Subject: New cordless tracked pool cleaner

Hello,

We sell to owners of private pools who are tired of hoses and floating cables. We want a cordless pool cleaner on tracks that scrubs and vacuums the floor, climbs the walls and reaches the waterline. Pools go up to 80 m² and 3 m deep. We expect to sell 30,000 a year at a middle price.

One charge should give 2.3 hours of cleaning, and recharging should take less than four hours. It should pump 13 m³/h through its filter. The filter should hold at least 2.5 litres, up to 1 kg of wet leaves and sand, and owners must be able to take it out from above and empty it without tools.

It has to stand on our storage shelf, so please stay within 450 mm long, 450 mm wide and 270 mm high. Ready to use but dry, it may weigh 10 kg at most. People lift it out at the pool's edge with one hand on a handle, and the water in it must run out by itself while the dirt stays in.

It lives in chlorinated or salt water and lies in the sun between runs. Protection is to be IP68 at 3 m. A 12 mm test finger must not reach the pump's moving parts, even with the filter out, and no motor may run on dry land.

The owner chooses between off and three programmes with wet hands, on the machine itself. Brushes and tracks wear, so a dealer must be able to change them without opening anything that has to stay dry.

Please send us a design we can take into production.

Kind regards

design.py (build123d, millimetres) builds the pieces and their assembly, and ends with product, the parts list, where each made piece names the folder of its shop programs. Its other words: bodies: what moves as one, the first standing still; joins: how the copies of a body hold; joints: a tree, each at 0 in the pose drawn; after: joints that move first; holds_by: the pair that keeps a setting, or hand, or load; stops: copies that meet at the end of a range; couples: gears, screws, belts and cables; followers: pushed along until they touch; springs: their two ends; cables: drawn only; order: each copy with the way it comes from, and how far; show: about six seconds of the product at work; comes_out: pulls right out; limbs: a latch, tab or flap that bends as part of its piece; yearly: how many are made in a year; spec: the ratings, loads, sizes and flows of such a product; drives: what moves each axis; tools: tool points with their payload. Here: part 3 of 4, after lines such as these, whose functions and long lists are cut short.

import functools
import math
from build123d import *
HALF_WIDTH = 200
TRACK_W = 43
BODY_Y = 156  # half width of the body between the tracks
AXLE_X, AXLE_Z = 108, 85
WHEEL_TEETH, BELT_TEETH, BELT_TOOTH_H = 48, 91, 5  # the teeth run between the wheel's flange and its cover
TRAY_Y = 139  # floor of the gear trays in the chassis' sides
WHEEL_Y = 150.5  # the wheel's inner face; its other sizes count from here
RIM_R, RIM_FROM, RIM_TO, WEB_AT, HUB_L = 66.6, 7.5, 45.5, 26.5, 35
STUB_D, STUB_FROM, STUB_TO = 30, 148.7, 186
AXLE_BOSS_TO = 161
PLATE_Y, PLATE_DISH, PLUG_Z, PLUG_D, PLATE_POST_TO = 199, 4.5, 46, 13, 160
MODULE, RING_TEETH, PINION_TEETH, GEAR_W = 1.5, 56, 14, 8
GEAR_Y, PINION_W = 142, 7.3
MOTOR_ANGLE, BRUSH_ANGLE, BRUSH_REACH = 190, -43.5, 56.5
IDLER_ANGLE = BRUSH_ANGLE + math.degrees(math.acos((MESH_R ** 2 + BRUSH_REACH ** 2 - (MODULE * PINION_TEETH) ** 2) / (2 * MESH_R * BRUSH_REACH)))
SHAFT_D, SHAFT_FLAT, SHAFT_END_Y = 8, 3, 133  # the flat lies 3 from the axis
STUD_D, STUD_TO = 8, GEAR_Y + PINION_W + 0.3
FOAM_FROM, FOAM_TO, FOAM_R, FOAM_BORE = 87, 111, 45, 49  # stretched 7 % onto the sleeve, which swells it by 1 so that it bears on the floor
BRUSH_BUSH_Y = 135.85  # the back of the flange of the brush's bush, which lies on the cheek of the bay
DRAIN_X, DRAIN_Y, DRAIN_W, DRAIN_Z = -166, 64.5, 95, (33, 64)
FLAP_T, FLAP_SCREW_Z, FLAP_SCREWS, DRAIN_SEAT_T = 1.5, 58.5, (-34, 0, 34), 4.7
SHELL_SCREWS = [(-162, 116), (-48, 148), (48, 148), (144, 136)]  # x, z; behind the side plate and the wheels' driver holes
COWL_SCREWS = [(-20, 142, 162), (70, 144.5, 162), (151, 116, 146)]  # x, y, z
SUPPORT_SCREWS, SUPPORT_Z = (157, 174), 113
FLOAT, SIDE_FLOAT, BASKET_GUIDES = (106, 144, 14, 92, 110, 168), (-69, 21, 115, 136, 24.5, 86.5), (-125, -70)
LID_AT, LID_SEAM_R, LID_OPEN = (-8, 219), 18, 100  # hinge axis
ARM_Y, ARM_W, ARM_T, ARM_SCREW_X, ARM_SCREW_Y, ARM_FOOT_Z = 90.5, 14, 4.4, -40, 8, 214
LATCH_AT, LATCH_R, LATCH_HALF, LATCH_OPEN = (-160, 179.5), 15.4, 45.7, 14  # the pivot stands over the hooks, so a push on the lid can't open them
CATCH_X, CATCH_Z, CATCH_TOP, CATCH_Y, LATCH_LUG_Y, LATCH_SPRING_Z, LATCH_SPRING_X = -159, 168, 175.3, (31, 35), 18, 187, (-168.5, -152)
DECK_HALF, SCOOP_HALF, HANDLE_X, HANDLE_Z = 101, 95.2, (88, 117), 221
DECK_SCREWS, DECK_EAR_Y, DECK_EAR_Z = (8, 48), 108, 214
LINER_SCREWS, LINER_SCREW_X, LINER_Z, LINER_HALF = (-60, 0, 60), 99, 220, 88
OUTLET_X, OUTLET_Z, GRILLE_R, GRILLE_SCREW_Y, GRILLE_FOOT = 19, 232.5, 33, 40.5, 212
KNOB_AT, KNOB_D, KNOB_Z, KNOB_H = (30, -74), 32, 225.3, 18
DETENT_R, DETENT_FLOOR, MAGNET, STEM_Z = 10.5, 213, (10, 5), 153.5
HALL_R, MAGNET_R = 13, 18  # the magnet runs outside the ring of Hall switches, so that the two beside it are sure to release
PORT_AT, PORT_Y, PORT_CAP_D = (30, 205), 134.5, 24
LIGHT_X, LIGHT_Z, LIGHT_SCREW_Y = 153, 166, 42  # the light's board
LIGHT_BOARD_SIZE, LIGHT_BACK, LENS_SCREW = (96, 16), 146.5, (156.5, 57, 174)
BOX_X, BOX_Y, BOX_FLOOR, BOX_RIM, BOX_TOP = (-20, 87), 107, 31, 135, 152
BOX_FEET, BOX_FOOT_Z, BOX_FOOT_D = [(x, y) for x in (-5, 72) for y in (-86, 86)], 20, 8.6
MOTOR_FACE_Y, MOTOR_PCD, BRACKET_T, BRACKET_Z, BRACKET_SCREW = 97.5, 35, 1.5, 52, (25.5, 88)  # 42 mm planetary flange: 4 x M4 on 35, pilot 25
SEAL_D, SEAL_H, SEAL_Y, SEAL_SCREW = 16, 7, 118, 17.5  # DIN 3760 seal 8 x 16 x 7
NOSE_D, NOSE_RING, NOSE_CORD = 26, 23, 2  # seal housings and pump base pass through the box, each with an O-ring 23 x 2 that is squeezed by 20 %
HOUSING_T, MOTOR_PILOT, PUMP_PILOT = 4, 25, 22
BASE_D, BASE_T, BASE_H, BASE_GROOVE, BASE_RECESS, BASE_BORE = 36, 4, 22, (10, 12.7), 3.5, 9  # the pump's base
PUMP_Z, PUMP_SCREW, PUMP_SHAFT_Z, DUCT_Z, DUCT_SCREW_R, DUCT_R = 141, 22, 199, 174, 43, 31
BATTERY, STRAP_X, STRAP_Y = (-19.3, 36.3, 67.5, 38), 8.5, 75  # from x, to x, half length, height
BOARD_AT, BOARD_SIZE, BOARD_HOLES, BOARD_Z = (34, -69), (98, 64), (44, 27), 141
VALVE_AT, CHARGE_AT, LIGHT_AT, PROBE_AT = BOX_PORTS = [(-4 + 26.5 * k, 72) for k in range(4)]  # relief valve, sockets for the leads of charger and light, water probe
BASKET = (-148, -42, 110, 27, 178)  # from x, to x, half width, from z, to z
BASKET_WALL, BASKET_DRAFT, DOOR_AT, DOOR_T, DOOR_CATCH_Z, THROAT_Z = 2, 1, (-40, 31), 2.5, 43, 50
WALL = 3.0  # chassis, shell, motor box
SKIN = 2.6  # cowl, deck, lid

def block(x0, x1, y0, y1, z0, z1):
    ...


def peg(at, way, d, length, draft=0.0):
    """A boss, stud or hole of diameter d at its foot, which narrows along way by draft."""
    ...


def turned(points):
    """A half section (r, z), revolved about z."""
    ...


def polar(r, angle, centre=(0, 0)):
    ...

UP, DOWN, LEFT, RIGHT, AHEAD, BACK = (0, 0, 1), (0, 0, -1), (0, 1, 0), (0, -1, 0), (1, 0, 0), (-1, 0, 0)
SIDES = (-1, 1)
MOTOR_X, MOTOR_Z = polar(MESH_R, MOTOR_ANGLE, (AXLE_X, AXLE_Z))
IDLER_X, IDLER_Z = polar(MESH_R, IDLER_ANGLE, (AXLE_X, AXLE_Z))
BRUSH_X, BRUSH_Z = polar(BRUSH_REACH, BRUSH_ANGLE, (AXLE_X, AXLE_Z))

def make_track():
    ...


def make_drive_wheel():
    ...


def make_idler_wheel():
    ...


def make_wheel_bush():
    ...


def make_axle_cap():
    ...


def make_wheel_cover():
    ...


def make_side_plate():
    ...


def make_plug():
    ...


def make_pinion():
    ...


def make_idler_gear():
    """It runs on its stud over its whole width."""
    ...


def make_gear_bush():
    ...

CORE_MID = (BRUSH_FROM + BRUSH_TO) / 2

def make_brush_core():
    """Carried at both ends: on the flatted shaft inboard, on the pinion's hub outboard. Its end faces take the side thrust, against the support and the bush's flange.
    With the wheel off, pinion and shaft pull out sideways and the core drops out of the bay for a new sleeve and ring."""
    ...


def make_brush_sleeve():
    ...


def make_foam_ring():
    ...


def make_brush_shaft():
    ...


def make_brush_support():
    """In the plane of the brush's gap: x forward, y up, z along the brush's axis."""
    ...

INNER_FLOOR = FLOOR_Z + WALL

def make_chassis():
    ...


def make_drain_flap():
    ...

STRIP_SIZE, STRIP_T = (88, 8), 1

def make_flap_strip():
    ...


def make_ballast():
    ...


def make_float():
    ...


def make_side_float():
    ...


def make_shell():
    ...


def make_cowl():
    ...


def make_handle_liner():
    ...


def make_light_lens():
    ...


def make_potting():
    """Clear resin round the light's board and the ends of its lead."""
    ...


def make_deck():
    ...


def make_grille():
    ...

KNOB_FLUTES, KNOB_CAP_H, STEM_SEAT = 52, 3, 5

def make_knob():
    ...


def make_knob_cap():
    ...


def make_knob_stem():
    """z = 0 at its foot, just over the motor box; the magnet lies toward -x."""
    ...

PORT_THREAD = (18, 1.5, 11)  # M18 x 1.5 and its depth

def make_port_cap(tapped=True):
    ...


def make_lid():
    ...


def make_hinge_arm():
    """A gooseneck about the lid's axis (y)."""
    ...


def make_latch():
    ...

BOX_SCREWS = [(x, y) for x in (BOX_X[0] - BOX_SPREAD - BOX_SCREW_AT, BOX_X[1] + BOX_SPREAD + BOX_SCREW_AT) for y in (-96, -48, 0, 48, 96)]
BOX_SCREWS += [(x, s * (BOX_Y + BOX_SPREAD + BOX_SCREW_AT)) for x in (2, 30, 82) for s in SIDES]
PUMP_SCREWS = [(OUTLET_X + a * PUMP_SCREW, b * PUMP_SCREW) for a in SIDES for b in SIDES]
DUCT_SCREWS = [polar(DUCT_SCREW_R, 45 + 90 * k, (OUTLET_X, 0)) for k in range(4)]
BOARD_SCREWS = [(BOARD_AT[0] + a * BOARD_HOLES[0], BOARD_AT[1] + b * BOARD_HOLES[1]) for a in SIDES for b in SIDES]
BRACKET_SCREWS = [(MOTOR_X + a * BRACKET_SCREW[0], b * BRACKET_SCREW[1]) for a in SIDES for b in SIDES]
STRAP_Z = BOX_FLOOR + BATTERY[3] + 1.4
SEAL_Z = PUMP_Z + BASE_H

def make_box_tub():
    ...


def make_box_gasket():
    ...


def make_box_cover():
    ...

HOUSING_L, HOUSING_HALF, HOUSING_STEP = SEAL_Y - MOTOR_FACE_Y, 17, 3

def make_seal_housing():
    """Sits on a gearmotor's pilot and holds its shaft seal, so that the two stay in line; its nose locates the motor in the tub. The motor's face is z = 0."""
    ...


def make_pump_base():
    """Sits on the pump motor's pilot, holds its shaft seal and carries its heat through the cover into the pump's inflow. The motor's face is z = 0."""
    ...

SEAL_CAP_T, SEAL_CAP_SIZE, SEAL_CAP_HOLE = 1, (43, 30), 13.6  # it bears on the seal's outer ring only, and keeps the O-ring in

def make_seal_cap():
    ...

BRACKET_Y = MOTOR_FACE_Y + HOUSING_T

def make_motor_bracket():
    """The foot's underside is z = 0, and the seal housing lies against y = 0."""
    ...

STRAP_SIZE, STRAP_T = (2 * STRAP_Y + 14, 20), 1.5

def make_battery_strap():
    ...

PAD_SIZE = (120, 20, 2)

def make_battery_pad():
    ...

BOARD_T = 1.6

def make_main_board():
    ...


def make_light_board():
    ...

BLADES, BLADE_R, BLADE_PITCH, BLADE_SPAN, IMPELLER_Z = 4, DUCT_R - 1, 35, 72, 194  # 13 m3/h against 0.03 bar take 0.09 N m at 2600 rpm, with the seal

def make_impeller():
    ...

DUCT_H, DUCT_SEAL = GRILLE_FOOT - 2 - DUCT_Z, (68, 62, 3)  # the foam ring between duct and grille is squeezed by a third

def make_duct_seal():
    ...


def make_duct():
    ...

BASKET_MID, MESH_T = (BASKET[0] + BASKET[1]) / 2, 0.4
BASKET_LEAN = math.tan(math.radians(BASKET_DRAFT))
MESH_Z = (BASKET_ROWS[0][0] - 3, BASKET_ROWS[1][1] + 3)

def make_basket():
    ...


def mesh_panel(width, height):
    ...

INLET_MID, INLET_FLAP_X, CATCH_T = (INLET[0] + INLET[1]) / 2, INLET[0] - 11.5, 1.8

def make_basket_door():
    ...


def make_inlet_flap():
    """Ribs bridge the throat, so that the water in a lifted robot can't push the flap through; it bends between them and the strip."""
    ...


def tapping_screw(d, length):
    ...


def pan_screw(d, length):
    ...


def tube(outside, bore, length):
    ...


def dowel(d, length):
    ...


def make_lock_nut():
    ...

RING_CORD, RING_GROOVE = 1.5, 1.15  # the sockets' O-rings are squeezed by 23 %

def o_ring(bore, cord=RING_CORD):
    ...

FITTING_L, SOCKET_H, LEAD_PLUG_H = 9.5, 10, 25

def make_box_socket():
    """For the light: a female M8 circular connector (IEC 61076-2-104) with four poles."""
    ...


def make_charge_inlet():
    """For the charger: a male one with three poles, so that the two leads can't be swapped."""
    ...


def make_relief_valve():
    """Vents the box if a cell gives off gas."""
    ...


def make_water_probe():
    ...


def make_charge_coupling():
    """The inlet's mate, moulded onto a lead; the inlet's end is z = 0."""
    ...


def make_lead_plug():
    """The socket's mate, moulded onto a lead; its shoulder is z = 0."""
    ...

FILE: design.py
def make_shaft_seal():
    """Its closed back is z = 0; the open side with the sprung lip is on top and faces the water."""
    with BuildPart() as seal:
        with BuildSketch(Plane.XZ):
            Polygon((4, 0), (SEAL_D / 2 - 0.4, 0), (SEAL_D / 2, 0.6), (SEAL_D / 2, SEAL_H), (6.8, SEAL_H), (6.8, 2.5), (5.6, 2.5), (5.3, 6.5), (4.5, 6.5), (4, 5.8), (4, 5.3), (4.5, 4.3), (4.5, 2), (4, 1), align=None)
        revolve(axis=Axis.Z)
    return seal.part


MOTOR_L = 80


def make_gearmotor():
    """A 42 mm planetary gearbox on a 36 mm motor with Hall encoder; its face is z = 0."""
    with BuildPart() as motor:
        with BuildSketch(Plane.XZ):
            Polygon((4.05, 2), (MOTOR_PILOT / 2 - 0.4, 2), (MOTOR_PILOT / 2, 1.6), (MOTOR_PILOT / 2, 0), (20.4, 0), (21, -0.6), (21, -30), (18, -30), (18, 9 - MOTOR_L), (16, 8 - MOTOR_L), (16, -MOTOR_L), (0, -MOTOR_L), (0, -20), (4.05, -20), align=None)
        revolve(axis=Axis.Z)
        with PolarLocations(MOTOR_PCD / 2, 4, 45):
            Hole(2, 8)
    return motor.part


def motor_shaft(inside, end, flat):
    """An 8 mm shaft with a flat and an M4 hole in its end."""
    with BuildPart() as shaft:
        add(turned([(0, -inside), (SHAFT_D / 2, -inside), (SHAFT_D / 2, end - 0.6), (SHAFT_D / 2 - 0.6, end), (0, end)]))
        add([block(SHAFT_FLAT, 5, -5, 5, end - flat, end), peg((0, 0, end), DOWN, 4, 10)], mode=Mode.SUBTRACT)
    return shaft.part


def make_gearmotor_shaft():
    return motor_shaft(19.9, SHAFT_END_Y - MOTOR_FACE_Y, 13)


PUMP_L = 58


def make_pump_motor():
    """A 48 mm brushless motor with a square flange, whose face is z = 0."""
    with BuildPart() as motor:
        with BuildSketch(Plane.XZ):
            Polygon((4.05, 3), (PUMP_PILOT / 2 - 0.6, 3), (PUMP_PILOT / 2, 2.4), (PUMP_PILOT / 2, 0), (24, 0), (24, 2 - PUMP_L), (22, -PUMP_L), (0, -PUMP_L), (0, 6 - PUMP_L), (4.05, 6 - PUMP_L), align=None)
        revolve(axis=Axis.Z)
        with BuildSketch():
            RectangleRounded(2 * PUMP_SCREW + 9, 2 * PUMP_SCREW + 9, 4.5)
            Circle(20, mode=Mode.SUBTRACT)
            with GridLocations(2 * PUMP_SCREW, 2 * PUMP_SCREW, 2, 2):
                Circle(2, mode=Mode.SUBTRACT)
        extrude(amount=-2)
    return motor.part


def make_pump_shaft():
    return motor_shaft(PUMP_L - 6.1, PUMP_SHAFT_Z - PUMP_Z, 18)


def make_battery():
    """Ten 18650 cells and their protection board in shrink sleeve."""
    x0, x1, half, high = BATTERY
    with BuildPart() as pack:
        Box(x1 - x0, 2 * half, high, align=(Align.CENTER, Align.CENTER, Align.MIN))
        fillet(pack.edges().filter_by(Axis.Y), 8)
    return pack.part


def make_desiccant():
    with BuildPart() as bag:
        Box(30, 60, 8, align=(Align.CENTER, Align.CENTER, Align.MIN))
        fillet(bag.edges(), 3)
    return bag.part


def make_charging_socket():
    """Its flange lies on z = 0: M12 behind it, M18 for the cap and two pins in front."""
    with BuildPart() as socket:
        with BuildSketch(Plane.XZ):
            Polygon((0, -14), (6, -14), (6, 0), (11.4, 0), (11.4, 3), (10.9, 3), (10.9, 3 - RING_GROOVE), (9, 3 - RING_GROOVE), (9, 12), (6, 12), (6, 4), (0, 4), align=None)
        revolve(axis=Axis.Z)
        add([peg((x, 0, 4), UP, 2, 7) for x in (-2.5, 2.5)])
    return socket.part


def header(width, deep, high):
    """A shrouded board connector with a slot for the plug's key."""
    with BuildPart() as shroud:
        Box(width, deep, high, align=(Align.CENTER, Align.CENTER, Align.MIN))
        add([block(0.8 - width / 2, width / 2 - 0.8, 0.8 - deep / 2, deep / 2 - 0.8, 2, high), block(-1, 1, 0, deep, 3, high)], mode=Mode.SUBTRACT)
    return shroud.part


def housing(width, deep, high):
    """The plug for that connector, as plugged in."""
    with BuildPart() as plug:
        add([block(0.78 - width / 2, width / 2 - 0.78, 0.78 - deep / 2, deep / 2 - 0.78, 2, high + PLUG_GRIP), block(-0.9, 0.9, 0, deep / 2, 3.2, high + PLUG_GRIP)])
    return plug.part


# ---------------------------------------------------------------- springs
DETENT_BALL, DETENT_BALL_Z = 4, KNOB_Z - 1.21
DETENT_SPRING = (3.8, 0.4, DETENT_BALL_Z - 1.33 - DETENT_FLOOR, 13)  # outside, wire, fitted and free length
LATCH_SPRING = (6, 0.7, LATCH_SPRING_X[1] - LATCH_SPRING_X[0], 21)


def make_detent_spring():
    return tube(DETENT_SPRING[0], DETENT_SPRING[0] - 2 * DETENT_SPRING[1], DETENT_SPRING[2])


def make_latch_spring():
    return tube(LATCH_SPRING[0], LATCH_SPRING[0] - 2 * LATCH_SPRING[1], LATCH_SPRING[2])

# ---------------------------------------------------------------- where the pieces go
def facing(at, way=UP, x_way=None):
    return Plane(at, x_dir=x_way, z_dir=way).location


def on_side(side, x, y, z, spin=0.0):
    """On the right (-1) or left (1) side, z pointing outward; spin turns its x up from straight ahead."""
    return Pos(x, side * y, z) * Rot(-90 * side, 0, 0) * Rot(0, 0, -side * spin)


def meshed(spin, teeth, line):
    """The spin of a pinion that meshes with a gear of that spin and teeth, which sees it in the direction line."""
    return line + 180 + 180 / PINION_TEETH - (spin - line) * teeth / PINION_TEETH


FRONT_SPIN, REAR_SPIN = 9 * 360 / WHEEL_TEETH, 2.5 * 360 / WHEEL_TEETH
AXLES = ((AXLE_X, FRONT_SPIN), (-AXLE_X, REAR_SPIN))
MOTOR_SPIN, IDLER_SPIN = meshed(FRONT_SPIN, RING_TEETH, MOTOR_ANGLE), meshed(FRONT_SPIN, RING_TEETH, IDLER_ANGLE)
BRUSH_SPIN = meshed(IDLER_SPIN, PINION_TEETH, math.degrees(math.atan2(BRUSH_Z - IDLER_Z, BRUSH_X - IDLER_X)))
DRIVEN = ((MOTOR_X, MOTOR_Z, MOTOR_SPIN), (BRUSH_X, BRUSH_Z, BRUSH_SPIN))
TRACK_Y = HALF_WIDTH - TRACK_W / 2
MAIN_BOARD = Pos(*BOARD_AT, BOARD_Z) * Rot(180, 0, 0)
LIGHT_BOARD = facing((LIGHT_X - BOARD_T, 0, LIGHT_Z), AHEAD, LEFT)
SEALS = [*(on_side(s, MOTOR_X, SEAL_Y, MOTOR_Z) for s in SIDES), Pos(OUTLET_X, 0, SEAL_Z)]  # z points into the water
NOSE_RINGS = [*(place * Pos(0, 0, NOSE_CORD / 2 - HOUSING_STEP) for place in SEALS[:2]), Pos(OUTLET_X, 0, PUMP_Z + BASE_GROOVE[0] + NOSE_CORD / 2)]
GEAR_BUSHES = [*(on_side(s, MOTOR_X, TRAY_Y, MOTOR_Z) for s in SIDES), *(on_side(s, BRUSH_X, BRUSH_BUSH_Y, BRUSH_Z) * Rot(180, 0, 0) for s in SIDES)]
BRACKETS = [Pos(MOTOR_X, s * BRACKET_Y, BRACKET_Z) * Rot(0, 0, 90 - 90 * s) for s in SIDES]
FLAPS = [*(facing((DRAIN_X, s * DRAIN_Y, FLAP_SCREW_Z), BACK, RIGHT) for s in SIDES), facing((INLET_FLAP_X, 0, THROAT_Z), UP, LEFT)]
KNOB = Pos(*KNOB_AT, KNOB_Z)
PORT = facing((PORT_AT[0], PORT_Y, PORT_AT[1]), LEFT, AHEAD)
MESH_MID, MESH_H, MESH_LONG, MESH_SHORT = sum(MESH_Z) / 2, MESH_Z[1] - MESH_Z[0], 200, 86
MESH_IN = BASKET_WALL + (MESH_MID - BASKET[3]) * BASKET_LEAN

# connectors, a kind for each use: width, depth and height; and x, y and turn of each on the main board
PLUG_GRIP, PH2, XH2, XH4, XH6, VH3, MICRO_FIT = 3, (5.9, 4.5, 6), (7.4, 5.75, 7), (12.4, 5.75, 7), (17.4, 5.75, 7), (11.8, 8.5, 9.4), (12.6, 4.4, 9.9)
CONNECTORS = {"battery": (-43, -14, 90), "pump": (-43, 12, 90), "charge": (-33, -27, 0), "right": (44, 10, 90), "left": (44, -10, 90), "light": (31, -27, 0), "probe": (19, -27, 0)}


def connector(name):
    x, y, turn = CONNECTORS[name]
    return MAIN_BOARD * Pos(x, y, BOARD_T) * Rot(0, 0, turn)


if __name__ == "__main__":
    chassis, shell, cowl, deck, lid, latch = make_chassis(), make_shell(), make_cowl(), make_deck(), make_lid(), make_latch()
    handle_liner, light_lens, grille, hinge_arm = make_handle_liner(), make_light_lens(), make_grille(), make_hinge_arm()
    knob, knob_cap, knob_stem, port_cap = make_knob(), make_knob_cap(), make_knob_stem(), make_port_cap()
    track, drive_wheel, idler_wheel, wheel_cover = make_track(), make_drive_wheel(), make_idler_wheel(), make_wheel_cover()
    wheel_bush, axle_cap, side_plate, plug = make_wheel_bush(), make_axle_cap(), make_side_plate(), make_plug()
    pinion, idler_gear, gear_bush = make_pinion(), make_idler_gear(), make_gear_bush()
    brush_core, brush_sleeve, foam_ring, brush_shaft, brush_support = make_brush_core(), make_brush_sleeve(), make_foam_ring(), make_brush_shaft(), make_brush_support()
    drain_flap, inlet_flap, flap_strip, ballast, foam_float = make_drain_flap(), make_inlet_flap(), make_flap_strip(), make_ballast(), make_float()
    box_tub, box_gasket, box_cover, seal_cap, motor_bracket = make_box_tub(), make_box_gasket(), make_box_cover(), make_seal_cap(), make_motor_bracket()
    battery_strap, battery_pad, main_board, light_board = make_battery_strap(), make_battery_pad(), make_main_board(), make_light_board()
    seal_housing, pump_base, duct_seal, nose_ring = make_seal_housing(), make_pump_base(), make_duct_seal(), o_ring(NOSE_RING, NOSE_CORD)
    charge_inlet, charge_coupling, relief_valve, water_probe = make_charge_inlet(), make_charge_coupling(), make_relief_valve(), make_water_probe()
    impeller, duct, basket, basket_door = make_impeller(), make_duct(), make_basket(), make_basket_door()
    side_float, detent_spring, latch_spring = make_side_float(), make_detent_spring(), make_latch_spring()
    gearmotor, gearmotor_shaft, pump_motor, pump_shaft = make_gearmotor(), make_gearmotor_shaft(), make_pump_motor(), make_pump_shaft()
    battery, desiccant, charging_socket, lock_nut, shaft_seal = make_battery(), make_desiccant(), make_charging_socket(), make_lock_nut(), make_shaft_seal()
    box_socket, lead_plug, socket_ring, cap_ring, potting = make_box_socket(), make_lead_plug(), o_ring(12), o_ring(18), make_potting()
    long_mesh, end_mesh, top_mesh = mesh_panel(MESH_LONG, MESH_H), mesh_panel(MESH_SHORT, MESH_H), mesh_panel(MESH_SHORT, MESH_LONG)
    hinge_pin, latch_pin, door_pin, magnet, ball, washer = dowel(4, 20), dowel(3, 10), dowel(3, 6), dowel(*MAGNET), Sphere(DETENT_BALL / 2), tube(9, 4.3, 0.8)
    st22x6, st29x9, st29x13, st35x9, st35x13 = tapping_screw(2.2, 6.5), tapping_screw(2.9, 9.5), tapping_screw(2.9, 13), tapping_screw(3.5, 9.5), tapping_screw(3.5, 13)
    st42x13, st42x16, m4x10, m4x12 = tapping_screw(4.2, 13), tapping_screw(4.2, 16), pan_screw(4, 10), pan_screw(4, 12)
    power_socket, motor_socket, light_socket, charge_socket = header(*MICRO_FIT), header(*XH6), header(*XH4), header(*XH2)
    power_plug, motor_plug, light_plug, charge_plug = housing(*MICRO_FIT), housing(*XH6), housing(*XH4), housing(*XH2)
    pump_socket, pump_plug, probe_socket, probe_plug = header(*VH3), housing(*VH3), header(*PH2), housing(*PH2)

    assembly = Compound(children=[
        Location() * chassis,  # Chassis-1
        *[place * drain_flap for place in FLAPS[:2]],  # Drain flap
        *[place * Pos(0, 0, FLAP_T - 0.2) * flap_strip for place in FLAPS],  # Flap strip
        *[place * Pos(x, 0, FLAP_T - 0.2 + STRIP_T) * st22x6 for place in FLAPS for x in FLAP_SCREWS],  # Flap screw
        *[Pos((BOX_FEET[0][0] + BOX_FEET[2][0]) / 2, y, INNER_FLOOR) * ballast for _, y in BOX_FEET[:2]],  # Ballast
        *[Pos((FLOAT[0] + FLOAT[1]) / 2, s * (FLOAT[2] + FLOAT[3]) / 2, FLOAT[4]) * foam_float for s in SIDES],  # Float
        *[Pos((SIDE_FLOAT[0] + SIDE_FLOAT[1]) / 2, s * (SIDE_FLOAT[2] + SIDE_FLOAT[3]) / 2, SIDE_FLOAT[4]) * side_float for s in SIDES],  # Side float

        Location() * box_tub,  # Box tub-1
        Pos(0, 0, BOX_RIM - 1.15) * box_gasket,  # Box gasket-1
        Location() * box_cover,  # Box cover-1
        *[Pos(x, y, BOX_RIM + WALL) * st35x13 for x, y in BOX_SCREWS],  # Box screw
        *[facing((x, y, BOX_FOOT_Z - 2.6), DOWN) * st42x13 for x, y in BOX_FEET],  # Foot screw
        *[place * motor_bracket for place in BRACKETS],  # Motor bracket
        *[Pos(x, y, BRACKET_Z + BRACKET_T) * st35x13 for x, y in BRACKET_SCREWS],  # Bracket screw
        *[on_side(s, MOTOR_X, MOTOR_FACE_Y, MOTOR_Z) * gearmotor for s in SIDES],  # Gearmotor
        *[on_side(s, MOTOR_X, MOTOR_FACE_Y, MOTOR_Z, MOTOR_SPIN) * gearmotor_shaft for s in SIDES],  # Gearmotor shaft
        *[on_side(s, MOTOR_X, BRACKET_Y + BRACKET_T, MOTOR_Z, 45 + 90 * k) * Pos(MOTOR_PCD / 2, 0, 0) * m4x12 for s in SIDES for k in range(4)],  # Motor screw
        *[on_side(s, MOTOR_X, MOTOR_FACE_Y, MOTOR_Z) * seal_housing for s in SIDES],  # Seal housing
        Pos(OUTLET_X, 0, PUMP_Z) * pump_base,  # Pump base-1
        *[place * nose_ring for place in NOSE_RINGS],  # Housing ring
        *[place * Pos(0, 0, -SEAL_H) * shaft_seal for place in SEALS],  # Shaft seal
        *[place * seal_cap for place in SEALS[:2]],  # Seal cap
        *[place * Pos(s * SEAL_SCREW, 0, SEAL_CAP_T) * st29x9 for place in SEALS[:2] for s in SIDES],  # Seal screw
        Pos((BATTERY[0] + BATTERY[1]) / 2, 0, BOX_FLOOR) * battery,  # Battery-1
        Pos(STRAP_X, 0, STRAP_Z - PAD_SIZE[2]) * Rot(0, 0, 90) * battery_pad,  # Battery pad-1
        Pos(STRAP_X, 0, STRAP_Z) * Rot(0, 0, 90) * battery_strap,  # Battery strap-1
        *[Pos(STRAP_X, s * STRAP_Y, STRAP_Z + STRAP_T) * st35x13 for s in SIDES],  # Strap screw
        Pos(MOTOR_X + 8, 0, BOX_FLOOR) * desiccant,  # Desiccant-1
        Pos(OUTLET_X, 0, PUMP_Z) * pump_motor,  # Pump motor-1
        Pos(OUTLET_X, 0, PUMP_Z) * pump_shaft,  # Pump shaft-1
        *[facing((x, y, PUMP_Z - 2), DOWN) * st35x9 for x, y in PUMP_SCREWS],  # Pump screw
        Pos(OUTLET_X, 0, IMPELLER_Z) * impeller,  # Impeller-1
        Pos(OUTLET_X, 0, PUMP_SHAFT_Z + 2.5) * m4x10,  # Impeller screw-1
        Pos(OUTLET_X, 0, DUCT_Z) * duct,  # Duct-1
        Pos(OUTLET_X, 0, DUCT_Z + DUCT_H) * duct_seal,  # Duct seal-1
        *[Pos(x, y, DUCT_Z + 2.4) * st35x13 for x, y in DUCT_SCREWS],  # Duct screw
        Pos(*LIGHT_AT, BOX_TOP) * box_socket,  # Box socket-1
        Pos(*CHARGE_AT, BOX_TOP) * charge_inlet,  # Charge inlet-1
        Pos(*VALVE_AT, BOX_TOP) * relief_valve,  # Relief valve-1
        Pos(*PROBE_AT, BOX_TOP) * water_probe,  # Water probe-1
        *[Pos(x, y, BOX_TOP + RING_GROOVE / 2) * socket_ring for x, y in BOX_PORTS],  # Socket ring
        *[facing((x, y, BOX_TOP - WALL), DOWN) * lock_nut for x, y in BOX_PORTS],  # Panel nut
        Pos(*LIGHT_AT, BOX_TOP + SOCKET_H) * lead_plug,  # Lead plug-1
        Pos(*CHARGE_AT, BOX_TOP + SOCKET_H) * charge_coupling,  # Charge coupling-1
        MAIN_BOARD * main_board,  # Main board-1
        *[facing((x, y, BOARD_Z - BOARD_T), DOWN) * st29x9 for x, y in BOARD_SCREWS],  # Board screw
        connector("battery") * power_socket,  # Power header-1
        connector("battery") * power_plug,  # Power plug-1
        connector("pump") * pump_socket,  # Pump header-1
        connector("pump") * pump_plug,  # Pump plug-1
        connector("probe") * probe_socket,  # Probe header-1
        connector("probe") * probe_plug,  # Probe plug-1
        *[connector(name) * motor_socket for name in ("right", "left")],  # Motor header
        *[connector(name) * motor_plug for name in ("right", "left")],  # Motor plug
        connector("light") * light_socket,  # Light header-1
        connector("light") * light_plug,  # Light plug-1
        connector("charge") * charge_socket,  # Charge header-1
        connector("charge") * charge_plug,  # Charge plug-1

        facing((BRUSH_X, 0, BRUSH_Z), RIGHT, AHEAD) * brush_support,  # Brush support-1
        *[Pos(x, 0, SUPPORT_Z + WALL) * st35x13 for x in SUPPORT_SCREWS],  # Support screw
        *[on_side(s, BRUSH_X, 0, BRUSH_Z, BRUSH_SPIN) * brush_shaft for s in SIDES],  # Brush shaft
        *[on_side(s, BRUSH_X, 0, BRUSH_Z, BRUSH_SPIN) * brush_core for s in SIDES],  # Brush core
        *[on_side(s, BRUSH_X, 0, BRUSH_Z, BRUSH_SPIN) * brush_sleeve for s in SIDES],  # Brush sleeve
        *[on_side(s, BRUSH_X, FOAM_FROM, BRUSH_Z) * foam_ring for s in SIDES],  # Climbing ring
        *[place * gear_bush for place in GEAR_BUSHES],  # Gear bush
        *[on_side(s, x, GEAR_Y, z, spin) * pinion for x, z, spin in DRIVEN for s in SIDES],  # Pinion
        *[on_side(s, x, SHAFT_END_Y + 2.5, z) * m4x10 for x, z, _ in DRIVEN for s in SIDES],  # Pinion screw
        *[on_side(s, IDLER_X, GEAR_Y, IDLER_Z, IDLER_SPIN) * idler_gear for s in SIDES],  # Intermediate gear
        *[on_side(s, IDLER_X, STUD_TO, IDLER_Z) * washer for s in SIDES],  # Stud washer
        *[on_side(s, IDLER_X, STUD_TO + 0.8, IDLER_Z) * st35x9 for s in SIDES],  # Stud screw

        *[on_side(s, AXLE_X, WHEEL_Y, AXLE_Z, FRONT_SPIN) * drive_wheel for s in SIDES],  # Drive wheel
        *[on_side(s, -AXLE_X, WHEEL_Y, AXLE_Z, REAR_SPIN) * idler_wheel for s in SIDES],  # Idler wheel
        *[on_side(s, x, WHEEL_Y, AXLE_Z, spin) * wheel_bush for x, spin in AXLES for s in SIDES],  # Wheel bush
        *[on_side(s, x, STUB_TO, AXLE_Z) * axle_cap for x, _ in AXLES for s in SIDES],  # Axle cap
        *[on_side(s, x, AXLE_BOSS_TO + 2.5, AXLE_Z) * st42x16 for x, _ in AXLES for s in SIDES],  # Axle screw
        *[on_side(s, x, WHEEL_Y + RIM_TO, AXLE_Z, spin) * wheel_cover for x, spin in AXLES for s in SIDES],  # Wheel cover
        *[on_side(s, 0, TRACK_Y, AXLE_Z) * track for s in SIDES],  # Track
        *[on_side(s, 0, PLATE_Y, AXLE_Z) * side_plate for s in SIDES],  # Side plate
        *[on_side(s, 0, PLATE_POST_TO + 3, AXLE_Z + k * PLUG_Z) * st42x16 for s in SIDES for k in SIDES],  # Plate screw
        *[on_side(s, 0, PLATE_Y - 10, AXLE_Z + k * PLUG_Z) * plug for s in SIDES for k in SIDES],  # Screw cover

        Location() * shell,  # Shell-1
        *[on_side(s, x, BODY_Y, z) * st35x13 for s in SIDES for x, z in SHELL_SCREWS],  # Shell screw
        Location() * cowl,  # Cowl-1
        *[facing((x, s * y, z), DOWN) * st29x9 for s in SIDES for x, y, z in COWL_SCREWS],  # Cowl screw
        Location() * handle_liner,  # Handle liner-1
        *[facing((LINER_SCREW_X, y, LINER_Z - 2.4), DOWN) * st29x9 for y in LINER_SCREWS],  # Liner screw
        Location() * light_lens,  # Light lens-1
        LIGHT_BOARD * light_board,  # Light board-1
        *[facing((LIGHT_X - BOARD_T, s * LIGHT_SCREW_Y, LIGHT_Z), BACK) * st29x9 for s in SIDES],  # Light screw
        Location() * potting,  # Potting-1
        *[facing((LENS_SCREW[0], s * LENS_SCREW[1], LENS_SCREW[2] - 2.5), DOWN) * st29x9 for s in SIDES],  # Lens screw
        PORT * charging_socket,  # Charging socket-1
        PORT * Pos(0, 0, 3 - RING_GROOVE / 2) * cap_ring,  # Cap ring-1
        PORT * Pos(0, 0, -SKIN - 6.07) * lock_nut,  # Socket nut-1
        PORT * Pos(0, 0, 3) * port_cap,  # Port cap-1
        Location() * deck,  # Deck-1
        *[facing((x, s * DECK_EAR_Y, DECK_EAR_Z - SKIN), DOWN) * st29x13 for s in SIDES for x in DECK_SCREWS],  # Deck screw
        Pos(OUTLET_X, 0, GRILLE_FOOT) * grille,  # Grille-1
        *[facing((OUTLET_X, s * GRILLE_SCREW_Y, GRILLE_FOOT), DOWN) * st29x9 for s in SIDES],  # Grille screw
        KNOB * knob,  # Knob-1
        KNOB * Pos(0, 0, KNOB_H - KNOB_CAP_H) * knob_cap,  # Knob cap-1
        KNOB * Pos(0, 0, STEM_SEAT + 2) * st29x9,  # Knob screw-1
        Pos(*KNOB_AT, STEM_Z) * knob_stem,  # Knob stem-1
        Pos(KNOB_AT[0] - MAGNET_R, KNOB_AT[1], STEM_Z) * magnet,  # Magnet-1
        Pos(KNOB_AT[0] - DETENT_R, KNOB_AT[1], DETENT_BALL_Z) * ball,  # Detent ball-1
        Pos(KNOB_AT[0] - DETENT_R, KNOB_AT[1], DETENT_FLOOR) * detent_spring,  # Detent spring-1
        Location() * lid,  # Lid-1
        *[Pos(LID_AT[0], s * ARM_Y, LID_AT[1]) * hinge_arm for s in SIDES],  # Hinge arm
        *[on_side(s, LID_AT[0], DECK_HALF - 20.5, LID_AT[1]) * hinge_pin for s in SIDES],  # Hinge pin
        *[facing((ARM_SCREW_X, s * ARM_Y + k * ARM_SCREW_Y, ARM_FOOT_Z - WALL), DOWN) * st29x9 for s in SIDES for k in SIDES],  # Arm screw
        Location() * latch,  # Latch-1
        *[on_side(s, LATCH_AT[0], LATCH_LUG_Y - 6.8, LATCH_AT[1]) * latch_pin for s in SIDES],  # Latch pin
        facing((LATCH_SPRING_X[0], 0, LATCH_SPRING_Z), AHEAD) * latch_spring,  # Latch spring-1

        Location() * basket,  # Basket-1
        *[facing((x - s * MESH_IN, 0, MESH_MID), (-s, 0, -BASKET_LEAN), LEFT) * long_mesh for s, x in zip(SIDES, BASKET)],  # Long mesh
        *[facing((BASKET_MID, s * (BASKET[2] - MESH_IN), MESH_MID), (0, -s, -BASKET_LEAN), AHEAD) * end_mesh for s in SIDES],  # End mesh
        Pos(BASKET_MID, 0, BASKET[4] - BASKET_WALL - MESH_T) * top_mesh,  # Top mesh-1
        Location() * basket_door,  # Basket door-1
        *[on_side(s, DOOR_AT[0], BASKET[2] - 3.2, DOOR_AT[1]) * door_pin for s in SIDES],  # Door pin
        FLAPS[2] * inlet_flap,  # Inlet flap-1
    ])


# ---------------------------------------------------------------- the product
BLACK, DARK, GREY, WHITE, STEEL = "#18191b plastic", "#3a3b3d plastic", "#7c8184 plastic", "#e6e4dc plastic", "stainless steel"
GEARMOTOR = "planetary gear motor 42 mm, 18 V 8 W, 60:1, 80 rpm, 0.7 N m, with Hall encoder"
PUMP_MOTOR = "brushless motor 48 mm, 18 V 36 W, 2600 rpm, 0.1 N m"
BASKET_OUT, CATCH_OPEN = 330, 6
SIDE_NAMES = ((1, -1, "right"), (2, 1, "left"))


def made(folder, material, finish, **more):
    return {"folder": folder, "material": material, "finish": finish, **more}


def thread(d, pitch, start, end, male=False):
    return {"male": male, "d": d, "pitch": pitch, "from": list(start), "to": list(end)}


def copies(name, first, last=None):
    """The copies 1 to first of a piece, or first to last."""
    return [f"{name}-{k}" for k in (range(first, last + 1) if last else range(1, first + 1))]


def hinge(name, at, axis=LEFT, on="frame", **more):
    return {"name": name, "type": "hinge", "on": on, "moves": name, "at": list(at), "axis": list(axis), **more}


def put(names, way=None, travel=30, **more):
    step = {"put": [names] if isinstance(names, str) else names, **more}
    return {**step, "from": list(way), "travel": travel} if way else step


def outward(*steps):
    """Steps (piece, travel, its copies on the right, its copies on the left) that are done from both sides."""
    return [put([f"{name}-{k}" for k in numbers], way, travel) for name, travel, *sides in steps for way, numbers in zip((RIGHT, LEFT), sides)]


def lead(d, *points):
    return {"d": d, "finish": "black rubber", "through": [["frame", list(at), list(way)] for at, way in points]}


def plug_end(name, size):
    return tuple((connector(name) * Pos(0, 0, size[2] + PLUG_GRIP)).position), UP


def on_board(part):
    return [*(f"{use} {part}-1" for use in ("Power", "Pump", "Light", "Charge", "Probe")), *copies(f"Motor {part}", 2)]


def brush_steps(k, way):
    return [put(f"Brush core-{k}"), put(f"Brush shaft-{k}", way, 140), put(f"Brush sleeve-{k}", way, 140), put(f"Climbing ring-{k}", way, 60)]


def motor_steps(k, way):
    return [put([f"Gearmotor-{k}", f"Gearmotor shaft-{k}"]), put(f"Seal housing-{k}", way, 45), put(f"Motor bracket-{k}", way, 45), put(copies("Motor screw", 4 * k - 3, 4 * k), way)]


PANEL_THREAD = thread(12, 1.5, (0, 0, 0), (0, 0, -FITTING_L), True)

product = {
    "name": "Cordless tracked pool cleaner",
    "yearly": 30000,
    "pieces": {
        "Chassis": made("chassis", "PP-GF30", BLACK),
        "Shell": made("shell", "ASA", GREY),
        "Cowl": made("cowl", "ASA", "#45484c plastic"),
        "Handle liner": made("handle_liner", "ASA", BLACK),
        "Light lens": made("light_lens", "PC", "#202226 plastic"),
        "Deck": made("deck", "ASA", DARK),
        "Grille": made("grille", "ASA", DARK),
        "Knob": made("knob", "ASA", "#5c5f63 plastic"),
        "Knob cap": made("knob_cap", "ABS", "#d5d6d8 plastic"),
        "Knob stem": made("knob_stem", "PC-ABS", BLACK),
        "Detent spring": made("detent_spring", "stainless steel 316", STEEL),
        "Port cap": made("port_cap", "ASA", BLACK, threads=[thread(*PORT_THREAD[:2], (0, 0, 0), (0, 0, PORT_THREAD[2]))]),
        "Lid": made("lid", "PC-ABS", "#333333 plastic"),
        "Hinge arm": made("hinge_arm", "PA6-GF30", BLACK),
        "Latch": made("latch", "ASA", DARK),
        "Latch spring": made("latch_spring", "stainless steel 316", STEEL),
        "Track": made("track", "TPU", "black rubber"),  # polyether grade, 85 Shore A
        "Drive wheel": made("drive_wheel", "acetal (POM)", BLACK),
        "Idler wheel": made("idler_wheel", "acetal (POM)", BLACK),
        "Wheel bush": made("wheel_bush", "acetal (POM)", WHITE),
        "Axle cap": made("axle_cap", "acetal (POM)", WHITE),
        "Wheel cover": made("wheel_cover", "ASA", DARK),
        "Side plate": made("side_plate", "ASA", "#2c2d2e plastic"),
        "Screw cover": made("plug", "TPU", "#2c2d2e plastic"),
        "Pinion": made("pinion", "acetal (POM)", WHITE),
        "Intermediate gear": made("idler_gear", "acetal (POM)", WHITE),
        "Gear bush": made("gear_bush", "acetal (POM)", WHITE),
        "Brush core": made("brush_core", "ABS", BLACK),
        "Brush sleeve": made("brush_sleeve", "rubber EPDM", "black rubber"),
        "Climbing ring": made("foam_ring", "foam", "#77787a plastic"),
        "Brush shaft": made("brush_shaft", "stainless steel 316", STEEL),
        "Brush support": made("brush_support", "acetal (POM)", BLACK),
        "Drain flap": made("drain_flap", "silicone", "black rubber"),
        "Inlet flap": made("inlet_flap", "silicone", "black rubber"),
        "Flap strip": made("flap_strip", "stainless steel 316", STEEL),
        "Ballast": made("ballast", "stainless steel 316", STEEL),
        "Float": made("float", "foam", WHITE),
        "Side float": made("side_float", "foam", WHITE),
        "Box tub": made("box_tub", "PC-ABS", GREY),
        "Box gasket": made("box_gasket", "silicone", "#b5452c plastic"),
        "Box cover": made("box_cover", "PC-ABS", GREY),
        "Seal cap": made("seal_cap", "stainless steel 316", STEEL),
        "Seal housing": made("seal_housing", "PBT-GF30", BLACK),
        "Pump base": made("pump_base", "brass C360", "brass"),
        "Duct seal": made("duct_seal", "foam", BLACK),
        "Motor bracket": made("motor_bracket", "galvanised steel DX51D", "zinc steel"),
        "Battery strap": made("battery_strap", "galvanised steel DX51D", "zinc steel"),
        "Battery pad": made("battery_pad", "foam", BLACK),
        "Main board": made("main_board", "FR4", "#1c6b3c plastic"),
        "Light board": made("light_board", "FR4", "#1c6b3c plastic"),
        "Impeller": made("impeller", "PA6-GF30", BLACK),
        "Duct": made("duct", "ABS", BLACK),
        "Basket": made("basket", "PP", GREY),
        "Basket door": made("basket_door", "PP", GREY),
        "Gearmotor": {"bought": GEARMOTOR, "finish": "zinc steel", "grams": 430,
                      "threads": [thread(4, 0.7, (*at, 0), (*at, -8)) for at in (polar(MOTOR_PCD / 2, 45 + 90 * k) for k in range(4))]},
        "Gearmotor shaft": {"bought": GEARMOTOR, "finish": STEEL, "grams": 20, "threads": [thread(4, 0.7, (0, 0, SHAFT_END_Y - MOTOR_FACE_Y), (0, 0, SHAFT_END_Y - MOTOR_FACE_Y - 10))]},
        "Pump motor": {"bought": PUMP_MOTOR, "finish": "blackened steel", "grams": 390},
        "Pump shaft": {"bought": PUMP_MOTOR, "finish": STEEL, "grams": 42, "threads": [thread(4, 0.7, (0, 0, PUMP_SHAFT_Z - PUMP_Z), (0, 0, PUMP_SHAFT_Z - PUMP_Z - 10))]},
        "Battery": {"bought": "lithium-ion battery pack 5S2P, 18.25 V 5.2 Ah, with protection board and thermistor", "finish": "#2a62b0 plastic", "grams": 514},
        "Shaft seal": {"bought": "shaft seal DIN 3760 AS 8 x 16 x 7, two lips, stainless spring", "material": "rubber NBR", "finish": "black rubber", "grams": 2},
        "Desiccant": {"bought": "silica gel bag 10 g, self-adhesive", "finish": WHITE, "grams": 10},
        "Charging socket": {"bought": "IP68 charging socket, 2 poles, 21 V 2 A, potted onto its lead", "finish": BLACK, "grams": 9,
                            "threads": [thread(12, 1.5, (0, 0, 0), (0, 0, -14), True), thread(18, 1.5, (0, 0, 3), (0, 0, 12), True)]},
        **{name: {"bought": f"filter mesh 180 um, {size}", "material": "PP", "finish": WHITE, "grams": grams}
           for name, size, grams in (("Long mesh", "200 x 135", 4), ("End mesh", "86 x 135", 2), ("Top mesh", "86 x 200", 3))},
        **{f"{use} {part}": {"bought": f"{series} {kind}", "material": "PA6", "finish": WHITE, "grams": 1}
           for use, series in (("Power", "Molex Micro-Fit 3-way 5 A"), ("Pump", "JST VH 3-way 10 A"), ("Probe", "JST PH 2-way 2 A"),
                               ("Motor", "JST XH 6-way 3 A"), ("Light", "JST XH 4-way 3 A"), ("Charge", "JST XH 2-way 3 A"))
           for part, kind in (("header", "header"), ("plug", "crimp housing"))},
        "Box socket": {"bought": "IP68 panel socket M8, 4 poles, 4 A, potted, with leads", "material": "stainless steel 316", "finish": STEEL, "grams": 10,
                       "threads": [PANEL_THREAD, thread(8, 1, (0, 0, SOCKET_H), (0, 0, 2.5))]},
        "Lead plug": {"bought": "IP68 plug M8, 4 poles, 4 A, moulded onto its lead", "finish": BLACK, "grams": 7, "threads": [thread(8, 1, (0, 0, 0), (0, 0, -7), True)]},
        "Charge inlet": {"bought": "IP68 panel plug M8, male, 3 poles, 4 A, potted, with leads", "material": "stainless steel 316", "finish": STEEL, "grams": 10,
                         "threads": [PANEL_THREAD, thread(8, 1, (0, 0, SOCKET_H), (0, 0, 4), True)]},
        "Charge coupling": {"bought": "IP68 coupling M8, female, 3 poles, 4 A, moulded onto its lead", "finish": BLACK, "grams": 7, "threads": [thread(8, 1, (0, 0, -5), (0, 0, 0))]},
        "Relief valve": {"bought": "IP68 pressure relief valve M12 x 1.5, opens outward at 0.3 bar", "material": "PA6", "finish": BLACK, "grams": 4, "threads": [PANEL_THREAD]},
        "Water probe": {"bought": "IP68 water sensor M12 x 1.5, two stainless pins, potted, with leads", "material": "PA6", "finish": BLACK, "grams": 6, "threads": [PANEL_THREAD]},
        "Housing ring": {"bought": f"ORING {NOSE_RING}x{NOSE_CORD}", "material": "rubber EPDM"},
        "Socket ring": {"bought": "ORING 12x1.5", "material": "rubber EPDM"},
        "Cap ring": {"bought": "ORING 18x1.5", "material": "rubber EPDM"},
        "Potting": {"bought": "clear polyurethane potting resin", "material": "polyurethane rubber", "finish": "clear", "grams": 27},
        "Magnet": {"bought": "samarium-cobalt magnet 10 x 5", "finish": STEEL, "grams": 3.3},
        **{name: {"bought": f"knurled pin {size}", "material": "stainless steel 316", "finish": STEEL, "grams": grams}
           for name, size, grams in (("Hinge pin", "4 x 20", 2), ("Latch pin", "3 x 10", 0.6), ("Door pin", "3 x 6", 0.3))},
        **{name: {"bought": size, "material": "stainless steel 316", "finish": STEEL} for size, names in {
            "TAPPING 2.2x6.5": ["Flap screw"],
            "TAPPING 2.9x9.5": ["Seal screw", "Board screw", "Liner screw", "Light screw", "Grille screw", "Knob screw", "Arm screw", "Cowl screw", "Lens screw"],
            "TAPPING 2.9x13": ["Deck screw"],
            "TAPPING 3.5x9.5": ["Pump screw", "Stud screw"],
            "TAPPING 3.5x13": ["Box screw", "Bracket screw", "Strap screw", "Duct screw", "Support screw", "Shell screw"],
            "TAPPING 4.2x13": ["Foot screw"],
            "TAPPING 4.2x16": ["Axle screw", "Plate screw"],
            "ISO7045 M4x12": ["Motor screw"],
            "ISO7045 M4x10": ["Pinion screw", "Impeller screw"],
            "ISO7089 M4": ["Stud washer"],
            "ISO4035 M12x1.5": ["Panel nut", "Socket nut"],
            "BALL 4": ["Detent ball"],
        }.items() for name in names},
    },

    "bodies": {
        "frame": ["Chassis-1"],
        **{f"{side} {body}": [f"{name}-{k + later}" for name, later in parts] for k, _, side in SIDE_NAMES for body, parts in {
            "wheel": [("Drive wheel", 0), ("Wheel bush", 0), ("Wheel cover", 0)],
            "idler": [("Idler wheel", 0), ("Wheel bush", 2), ("Wheel cover", 2)],
            "motor": [("Gearmotor shaft", 0), ("Pinion", 0), ("Pinion screw", 0)],
            "gear": [("Intermediate gear", 0)],
            "brush": [("Brush shaft", 0), ("Brush core", 0), ("Brush sleeve", 0), ("Climbing ring", 0), ("Pinion", 2), ("Pinion screw", 2)],
        }.items()},
        "impeller": ["Pump shaft-1", "Impeller-1", "Impeller screw-1"],
        "knob": ["Knob-1", "Knob cap-1", "Knob screw-1", "Knob stem-1", "Magnet-1"],
        "detent": ["Detent ball-1"],
        "port cap": ["Port cap-1"],
        "lid": ["Lid-1", *copies("Hinge arm", 2), *copies("Arm screw", 4), *copies("Latch pin", 2)],
        "latch": ["Latch-1"],
        "basket": ["Basket-1", *copies("Long mesh", 2), *copies("End mesh", 2), "Top mesh-1", *copies("Door pin", 2)],
        "door": ["Basket door-1", "Inlet flap-1", "Flap strip-3", *copies("Flap screw", 7, 9)],
    },
    "joins": [
        *([f"Wheel {part}-{k}", wheel, how] for k, wheel in enumerate(copies("Drive wheel", 2) + copies("Idler wheel", 2), 1) for part, how in (("bush", "press"), ("cover", "snap"))),
        *([bush, "Chassis-1", "snap"] for bush in copies("Gear bush", 4)),
        *([f"Screw cover-{k}", f"Side plate-{(k + 1) // 2}", "press"] for k in range(1, 5)),
        *([f"{outer}-{k}", f"{inner}-{k}", "press"] for k in (1, 2) for outer, inner in (("Brush sleeve", "Brush core"), ("Climbing ring", "Brush sleeve"))),
        *([f"Pinion-{k + 2}", f"Brush core-{k}", "press"] for k in (1, 2)),
        *([seal, seat, "press"] for seal, seat in zip(copies("Shaft seal", 3), (*copies("Seal housing", 2), "Pump base-1"))),
        *([pin, part, "press"] for name, part in (("Hinge pin", "Deck-1"), ("Latch pin", "Lid-1"), ("Door pin", "Basket-1")) for pin in copies(name, 2)),
        *([mesh, "Basket-1", "weld"] for mesh in (*copies("Long mesh", 2), *copies("End mesh", 2), "Top mesh-1")),  # ultrasonic
        *([foam, "Chassis-1", "press"] for foam in copies("Float", 2) + copies("Side float", 2)),
        *(join for use, count in (("Power", 1), ("Pump", 1), ("Probe", 1), ("Motor", 2), ("Light", 1), ("Charge", 1)) for k in range(1, count + 1) for join in (
            [f"{use} header-{k}", "Main board-1", "solder"], [f"{use} plug-{k}", f"{use} header-{k}", "press"])),  # the plugs hold by their own latches
        ["Knob cap-1", "Knob-1", "glue"], ["Magnet-1", "Knob stem-1", "glue"], ["Potting-1", "Light lens-1", "glue"],
        # thread locker on every screw that turns or shakes; the torque goes through the shafts' flats
        *([screw, shaft, "glue"] for screw, shaft in zip([*copies("Pinion screw", 4), "Impeller screw-1"], [*copies("Gearmotor shaft", 2), *copies("Brush shaft", 2), "Pump shaft-1"])),
        *([f"Motor screw-{k}", f"Gearmotor-{(k + 3) // 4}", "glue"] for k in range(1, 9)),
        ["Battery pad-1", "Battery strap-1", "glue"], ["Desiccant-1", "Box tub-1", "glue"], ["Duct seal-1", "Duct-1", "glue"],  # self-adhesive
    ],
    "joints": [
        *(hinge(f"{side} {body}", (x, s * y, z)) for _, s, side in SIDE_NAMES for body, x, y, z in (
            ("wheel", AXLE_X, TRACK_Y, AXLE_Z), ("idler", -AXLE_X, TRACK_Y, AXLE_Z), ("motor", MOTOR_X, SHAFT_END_Y, MOTOR_Z), ("gear", IDLER_X, GEAR_Y, IDLER_Z), ("brush", BRUSH_X, CORE_MID, BRUSH_Z))),
        hinge("impeller", (OUTLET_X, 0, IMPELLER_Z), UP),
        hinge("knob", (*KNOB_AT, KNOB_Z), UP, holds_by=["Detent ball-1", "Knob-1"]),  # off and three modes, 90 degrees apart
        {"name": "detent", "type": "slide", "on": "frame", "moves": "detent", "at": [KNOB_AT[0] - DETENT_R, KNOB_AT[1], DETENT_BALL_Z], "axis": list(UP), "range": [-0.85, 0]},
        {"name": "port cap", "type": "screw", "on": "frame", "moves": "port cap", "at": [PORT_AT[0], PORT_Y, PORT_AT[1]], "axis": list(LEFT), "pitch": 1.5, "range": [0, 2160], "comes_out": True},
        hinge("lid", (LID_AT[0], 0, LID_AT[1]), range=[0, LID_OPEN], after={"latch": LATCH_OPEN}, holds_by=["Latch-1", "Shell-1"]),
        hinge("latch", (LATCH_AT[0], 0, LATCH_AT[1]), on="lid", range=[0, LATCH_OPEN]),
        {"name": "basket", "type": "slide", "on": "frame", "moves": "basket", "at": [BASKET_MID, 0, BASKET[3]], "axis": list(UP), "range": [0, BASKET_OUT], "comes_out": True, "holds_by": "hand", "after": {"latch": LATCH_OPEN, "lid": LID_OPEN}},
        hinge("door", (DOOR_AT[0], 0, DOOR_AT[1]), RIGHT, on="basket", range=[0, 90], after={"latch": LATCH_OPEN, "lid": LID_OPEN, "basket": BASKET_OUT, "door catch": CATCH_OPEN}, holds_by=["Basket door-1", "Basket-1"]),
    ],
    "limbs": [
        {"name": "inlet flap", "of": "Inlet flap-1", "box": [[-90, -50, -1], [90, -6, 8]], "at": [INLET_FLAP_X + 6, 0, THROAT_Z + FLAP_T / 2], "axis": list(RIGHT), "range": [0, 60]},
        *({"name": f"{side} drain", "of": f"Drain flap-{k}", "box": [[-50, -30, -1], [50, -5, 3]], "at": [DRAIN_X - FLAP_T / 2, s * DRAIN_Y, FLAP_SCREW_Z - 5], "axis": list(LEFT), "range": [0, 45]}
          for k, s, side in SIDE_NAMES),  # the pump sucks them shut; they open as the robot is lifted out
        {"name": "door catch", "of": "Basket door-1", "box": [[BASKET[0] - 3, -13, BASKET[3]], [BASKET[0] + 1.5, 13, DOOR_CATCH_Z + 14]], "at": [BASKET[0] - 1, 0, BASKET[3] - 1], "axis": list(RIGHT), "range": [0, CATCH_OPEN]},
    ],
    "stops": [{"joint": "lid", "at": LID_OPEN, "between": ["Hinge arm-1", "Deck-1"]}, *({"joint": "latch", "at": 0, "between": ["Latch-1", other]} for other in ("Shell-1", "Lid-1"))],
    "couples": [couple for k, _, side in SIDE_NAMES for couple in (
        {"follows": f"{side} motor", "drive": f"{side} wheel", "ratio": -RING_TEETH / PINION_TEETH, "between": [f"Pinion-{k}", f"Drive wheel-{k}"]},
        {"follows": f"{side} gear", "drive": f"{side} wheel", "ratio": -RING_TEETH / PINION_TEETH, "between": [f"Intermediate gear-{k}", f"Drive wheel-{k}"]},
        {"follows": f"{side} brush", "drive": f"{side} gear", "ratio": -1, "between": [f"Pinion-{k + 2}", f"Intermediate gear-{k}"]},
        {"follows": f"{side} idler", "drive": f"{side} wheel", "between": [f"Idler wheel-{k}", f"Drive wheel-{k}"], "belt": f"Track-{k}"})],
    "followers": [{"joint": "detent", "between": ["Detent ball-1", "Knob-1"], "toward": 1}],
    "springs": [
        {"copy": "Detent spring-1", "from": ["frame", [KNOB_AT[0] - DETENT_R, KNOB_AT[1], DETENT_FLOOR]], "to": ["detent", [KNOB_AT[0] - DETENT_R, KNOB_AT[1], DETENT_FLOOR + DETENT_SPRING[2]]]},
        {"copy": "Latch spring-1", "from": ["latch", [LATCH_SPRING_X[0], 0, LATCH_SPRING_Z]], "to": ["lid", [LATCH_SPRING_X[1], 0, LATCH_SPRING_Z]]},
    ],
    "drives": [
        *({"joint": f"{side} wheel", "by": [f"Gearmotor-{k}", f"Gearmotor shaft-{k}"], "rated": 2.5, "peak": 4.5, "speed": 120} for k, _, side in SIDE_NAMES),
        {"joint": "impeller", "by": ["Pump motor-1", "Pump shaft-1"], "rated": 0.1, "peak": 0.15, "speed": 15600},
    ],
    "tools": [{"on": "Basket-1", "at": [BASKET_MID, 0, BASKET[3] + 40], "payload_kg": 1}],  # wet leaves and sand; the basket holds 3.1 l
    # Under water it weighs about 0.1 kg, with its buoyancy 5 mm above its centre of mass; the jet of 13 m3/h presses it to a wall with 6 N,
    # so that climbing at 0.12 m/s against 0.6 N of drag needs a friction of 0.27.
    # Rails: battery 18.25 V, 4.4 A at most through the 5 A fuse F1; the switch Q1 passes it to the three drivers. 3.3 V, 1 A from U1 feeds controller, sensors, encoders and light.
    # Stop: at "off" the knob's magnet lies over the Hall switch U7, which opens Q1 and shuts U1 down without the controller; the battery then gives 40 uA. U8 to U10 read the modes.
    # Battery and its thermistor: J1, 3 cores. Charging socket, 21 V 2 A: through the charge inlet to J2, the switch Q3 and diode D1.
    # The charger wakes U1; the controller closes Q3 only between 5 and 45 C at the thermistor, and runs no drive meanwhile.
    # Right and left gearmotor, 0.6 A: drivers U3 and U4, limited to 1.15 A (4.5 N m at the wheel), with their encoders on J3 and J4, 6 cores each.
    # Pump motor, 2 A: three-phase driver U5 (3 A), J5, 3 cores. Light board, 60 mA: J6, 4 cores through the box socket.
    # Water probe: J7, 2 cores; no motor runs while it is dry. U6 is the inertial sensor.
    # The leads of battery and gearmotors have loops that let the box's cover rise 100; those of charger and light let the top rise 140.
    "cables": [
        lead(4, ((-10, -20, BOX_FLOOR + BATTERY[3]), UP), ((-10, -37, 84), RIGHT), ((-9, -82, 84), RIGHT), ((7, -98, 85), AHEAD), ((23, -82, 87), LEFT), ((23, -52, 90), LEFT),
             ((7, -36, 94), BACK), ((-8, -48, 103), (-0.15, -0.7, 0.7)), plug_end("battery", MICRO_FIT)),
        lead(4, ((OUTLET_X, -24, 112), RIGHT), ((11, -62, 106), (-0.5, -0.85, 0)), plug_end("pump", VH3)),
        *(lead(4, ((MOTOR_X + 3 - 4 * s, s * (MOTOR_FACE_Y - MOTOR_L), MOTOR_Z - 2 + 8 * s), (0, -s, 0)), ((x, -s * 4, 86 + 7 * s), (0.2, 0, 1)), ((x + 2, 24, 102), LEFT), ((x + 2, 39, 116), UP), ((x + 2, 24, 130), RIGHT),
               ((x + 2, -25 + 10 * s, 115), (0, -0.85, -0.5)), plug_end(side, XH6)) for (_, s, side), x in zip(SIDE_NAMES, (79, 70))),
        lead(4, ((*CHARGE_AT, BOX_TOP - FITTING_L), DOWN), ((5, 48, 116), (-0.6, -0.8, 0)), ((-13, 0, 112), RIGHT), ((-9, -24, 111), (0.5, -0.85, 0)), plug_end("charge", XH2)),
        lead(4, ((*LIGHT_AT, BOX_TOP - FITTING_L), DOWN), ((55, 45, 112), RIGHT), ((61, -22, 110), RIGHT), plug_end("light", XH4)),
        lead(2.5, ((*PROBE_AT, BOX_TOP - FITTING_L), DOWN), ((63, 52, 124), (-0.55, -0.85, 0)), ((51, 0, 120), RIGHT), ((52, -28, 118), RIGHT), plug_end("probe", PH2)),
        lead(4, ((PORT_AT[0], PORT_Y - 14, PORT_AT[1]), RIGHT), ((46, 104, 202), AHEAD), ((88, 121, 182), (0.8, 0.2, -0.55)), ((104, 108, 168), (0, -0.95, -0.3)), ((84, 93, 162), BACK), ((52, 100, 165), BACK),
             ((33, 99, 184), (-0.4, -0.2, 0.9)), ((26, 85, 202), (-0.35, -0.95, 0)), ((*CHARGE_AT, BOX_TOP + SOCKET_H + LEAD_PLUG_H), DOWN)),
        lead(4, ((LIGHT_X - BOARD_T, 0, LIGHT_Z), BACK), ((110, 0, 167), BACK), ((96, -25, 163), RIGHT), ((82, -42, 162), BACK), ((67, -25, 163), LEFT), ((68, 15, 173), (0, 0.85, 0.5)), ((56, 54, 202), (-0.3, 0.95, 0)),
             ((*LIGHT_AT, BOX_TOP + SOCKET_H + LEAD_PLUG_H), DOWN)),
        {"d": 1.5, "finish": "black nylon cord", "through": [["frame", [PORT_AT[0], PORT_Y + 1.5, PORT_AT[1] - 11], [0, 0.6, -0.8]], ["frame", [PORT_AT[0], PORT_Y + 22, PORT_AT[1] - 20], [0, 1, 0.2]], ["port cap", [PORT_AT[0], PORT_Y + 25, PORT_AT[1] - 2], list(UP)]]},
    ],
    "order": [
        *({"group": f"{side} motor", "steps": motor_steps(k, (0, s, 0))} for k, s, side in SIDE_NAMES),
        {"group": "main board", "steps": [put("Main board-1"), put(on_board("header"), DOWN)]},
        {"group": "pump", "steps": [put("Pump base-1"), put("Housing ring-3", UP), put(["Pump motor-1", "Pump shaft-1"], DOWN, 70)]},  # with thermal paste on the motor's face
        {"group": "box cover", "steps": [
            put("Box cover-1"), put(copies("Socket ring", 4), UP), put(["Relief valve-1", "Charge inlet-1", "Box socket-1", "Water probe-1"], UP), put(copies("Panel nut", 4), DOWN),
            put("@pump", DOWN, 70), put(copies("Pump screw", 4), DOWN, 70),
            put("@main board", DOWN), put(copies("Board screw", 4), DOWN), put(on_board("plug"), DOWN),  # battery and gearmotors are plugged in with the cover held over the tub
            put("Shaft seal-3", UP, 60), put("Impeller-1", UP), put("Impeller screw-1", UP), put("Duct-1", UP, 45), put(copies("Duct screw", 4), UP, 55), put("Duct seal-1", UP)]},
        {"group": "strap", "steps": [put("Battery strap-1"), put("Battery pad-1", DOWN)]},
        {"group": "motor box", "steps": [
            put("Box tub-1"), put("Desiccant-1", UP, 110),
            *(put(f"@{side} motor", path=[[0, -s * 32, 0], [0, 0, 90]]) for _, s, side in SIDE_NAMES), put(copies("Bracket screw", 4), UP, 100),
            *outward(("Housing ring", 35, [1], [2]), ("Shaft seal", 35, [1], [2]), ("Seal cap", 30, [1], [2]), ("Seal screw", 30, [1, 2], [3, 4])),
            put("Battery-1", UP, 110), put("@strap", UP, 80), put(copies("Strap screw", 2), UP, 80), put("Box gasket-1", UP), put("@box cover", UP, 60), put(copies("Box screw", len(BOX_SCREWS)), UP, 40)]},
        *({"group": f"{side} brush", "steps": brush_steps(k, (0, s, 0))} for k, s, side in SIDE_NAMES),
        {"group": "brush", "steps": [put("Brush support-1"), *(put(f"@{side} brush", (0, s, 0)) for _, s, side in SIDE_NAMES)]},
        {"group": "deck", "steps": [
            put("Deck-1"), put("Grille-1", DOWN), put(copies("Grille screw", 2), DOWN), put("Detent spring-1", UP), put("Detent ball-1", UP), put("Knob stem-1", DOWN), put("Magnet-1", DOWN),
            put("Knob-1", UP), put("Knob screw-1", UP), put("Knob cap-1", UP), put(copies("Hinge arm", 2), DOWN), *outward(("Hinge pin", 30, [1], [2]))]},
        {"group": "light", "steps": [put("Light lens-1"), put("Light board-1", BACK), put(copies("Light screw", 2), BACK), put("Potting-1", in_place="poured")]},
        {"group": "cowl", "steps": [
            put("Cowl-1"), put("Handle liner-1", DOWN, 80), put(copies("Liner screw", 3), DOWN, 80), put("@deck", DOWN, 100), put(copies("Deck screw", 4), DOWN, 70),
            put("@light", BACK), put(copies("Lens screw", 2), DOWN, 40)]},
        {"group": "top", "steps": [
            put("Shell-1"), put("@cowl", DOWN, 170), put(copies("Cowl screw", 6), DOWN, 90), put("Charging socket-1", LEFT), put("Socket nut-1", RIGHT, 15), put("Cap ring-1", LEFT), put("Port cap-1", LEFT),
            put("Lid-1", UP, 60), put(copies("Arm screw", 4), DOWN, 130), put("Latch spring-1", BACK), put("Latch-1", path=[[-2.5, 0, -2.6], [-30, 0, 0]]),
            *(put(f"Latch pin-{k}", path=[[0, -s * 10, 0], [30, 0, 0]]) for k, s, _ in SIDE_NAMES)]},
        *({"group": f"wheel {k}", "steps": [put(wheel), put(f"Wheel bush-{k}", LEFT if k % 2 else RIGHT, 45)]} for k, wheel in enumerate(copies("Drive wheel", 2) + copies("Idler wheel", 2), 1)),
        {"group": "door", "steps": [put("Basket door-1"), put("Inlet flap-1", UP), put("Flap strip-3", UP), put(copies("Flap screw", 7, 9), UP)]},
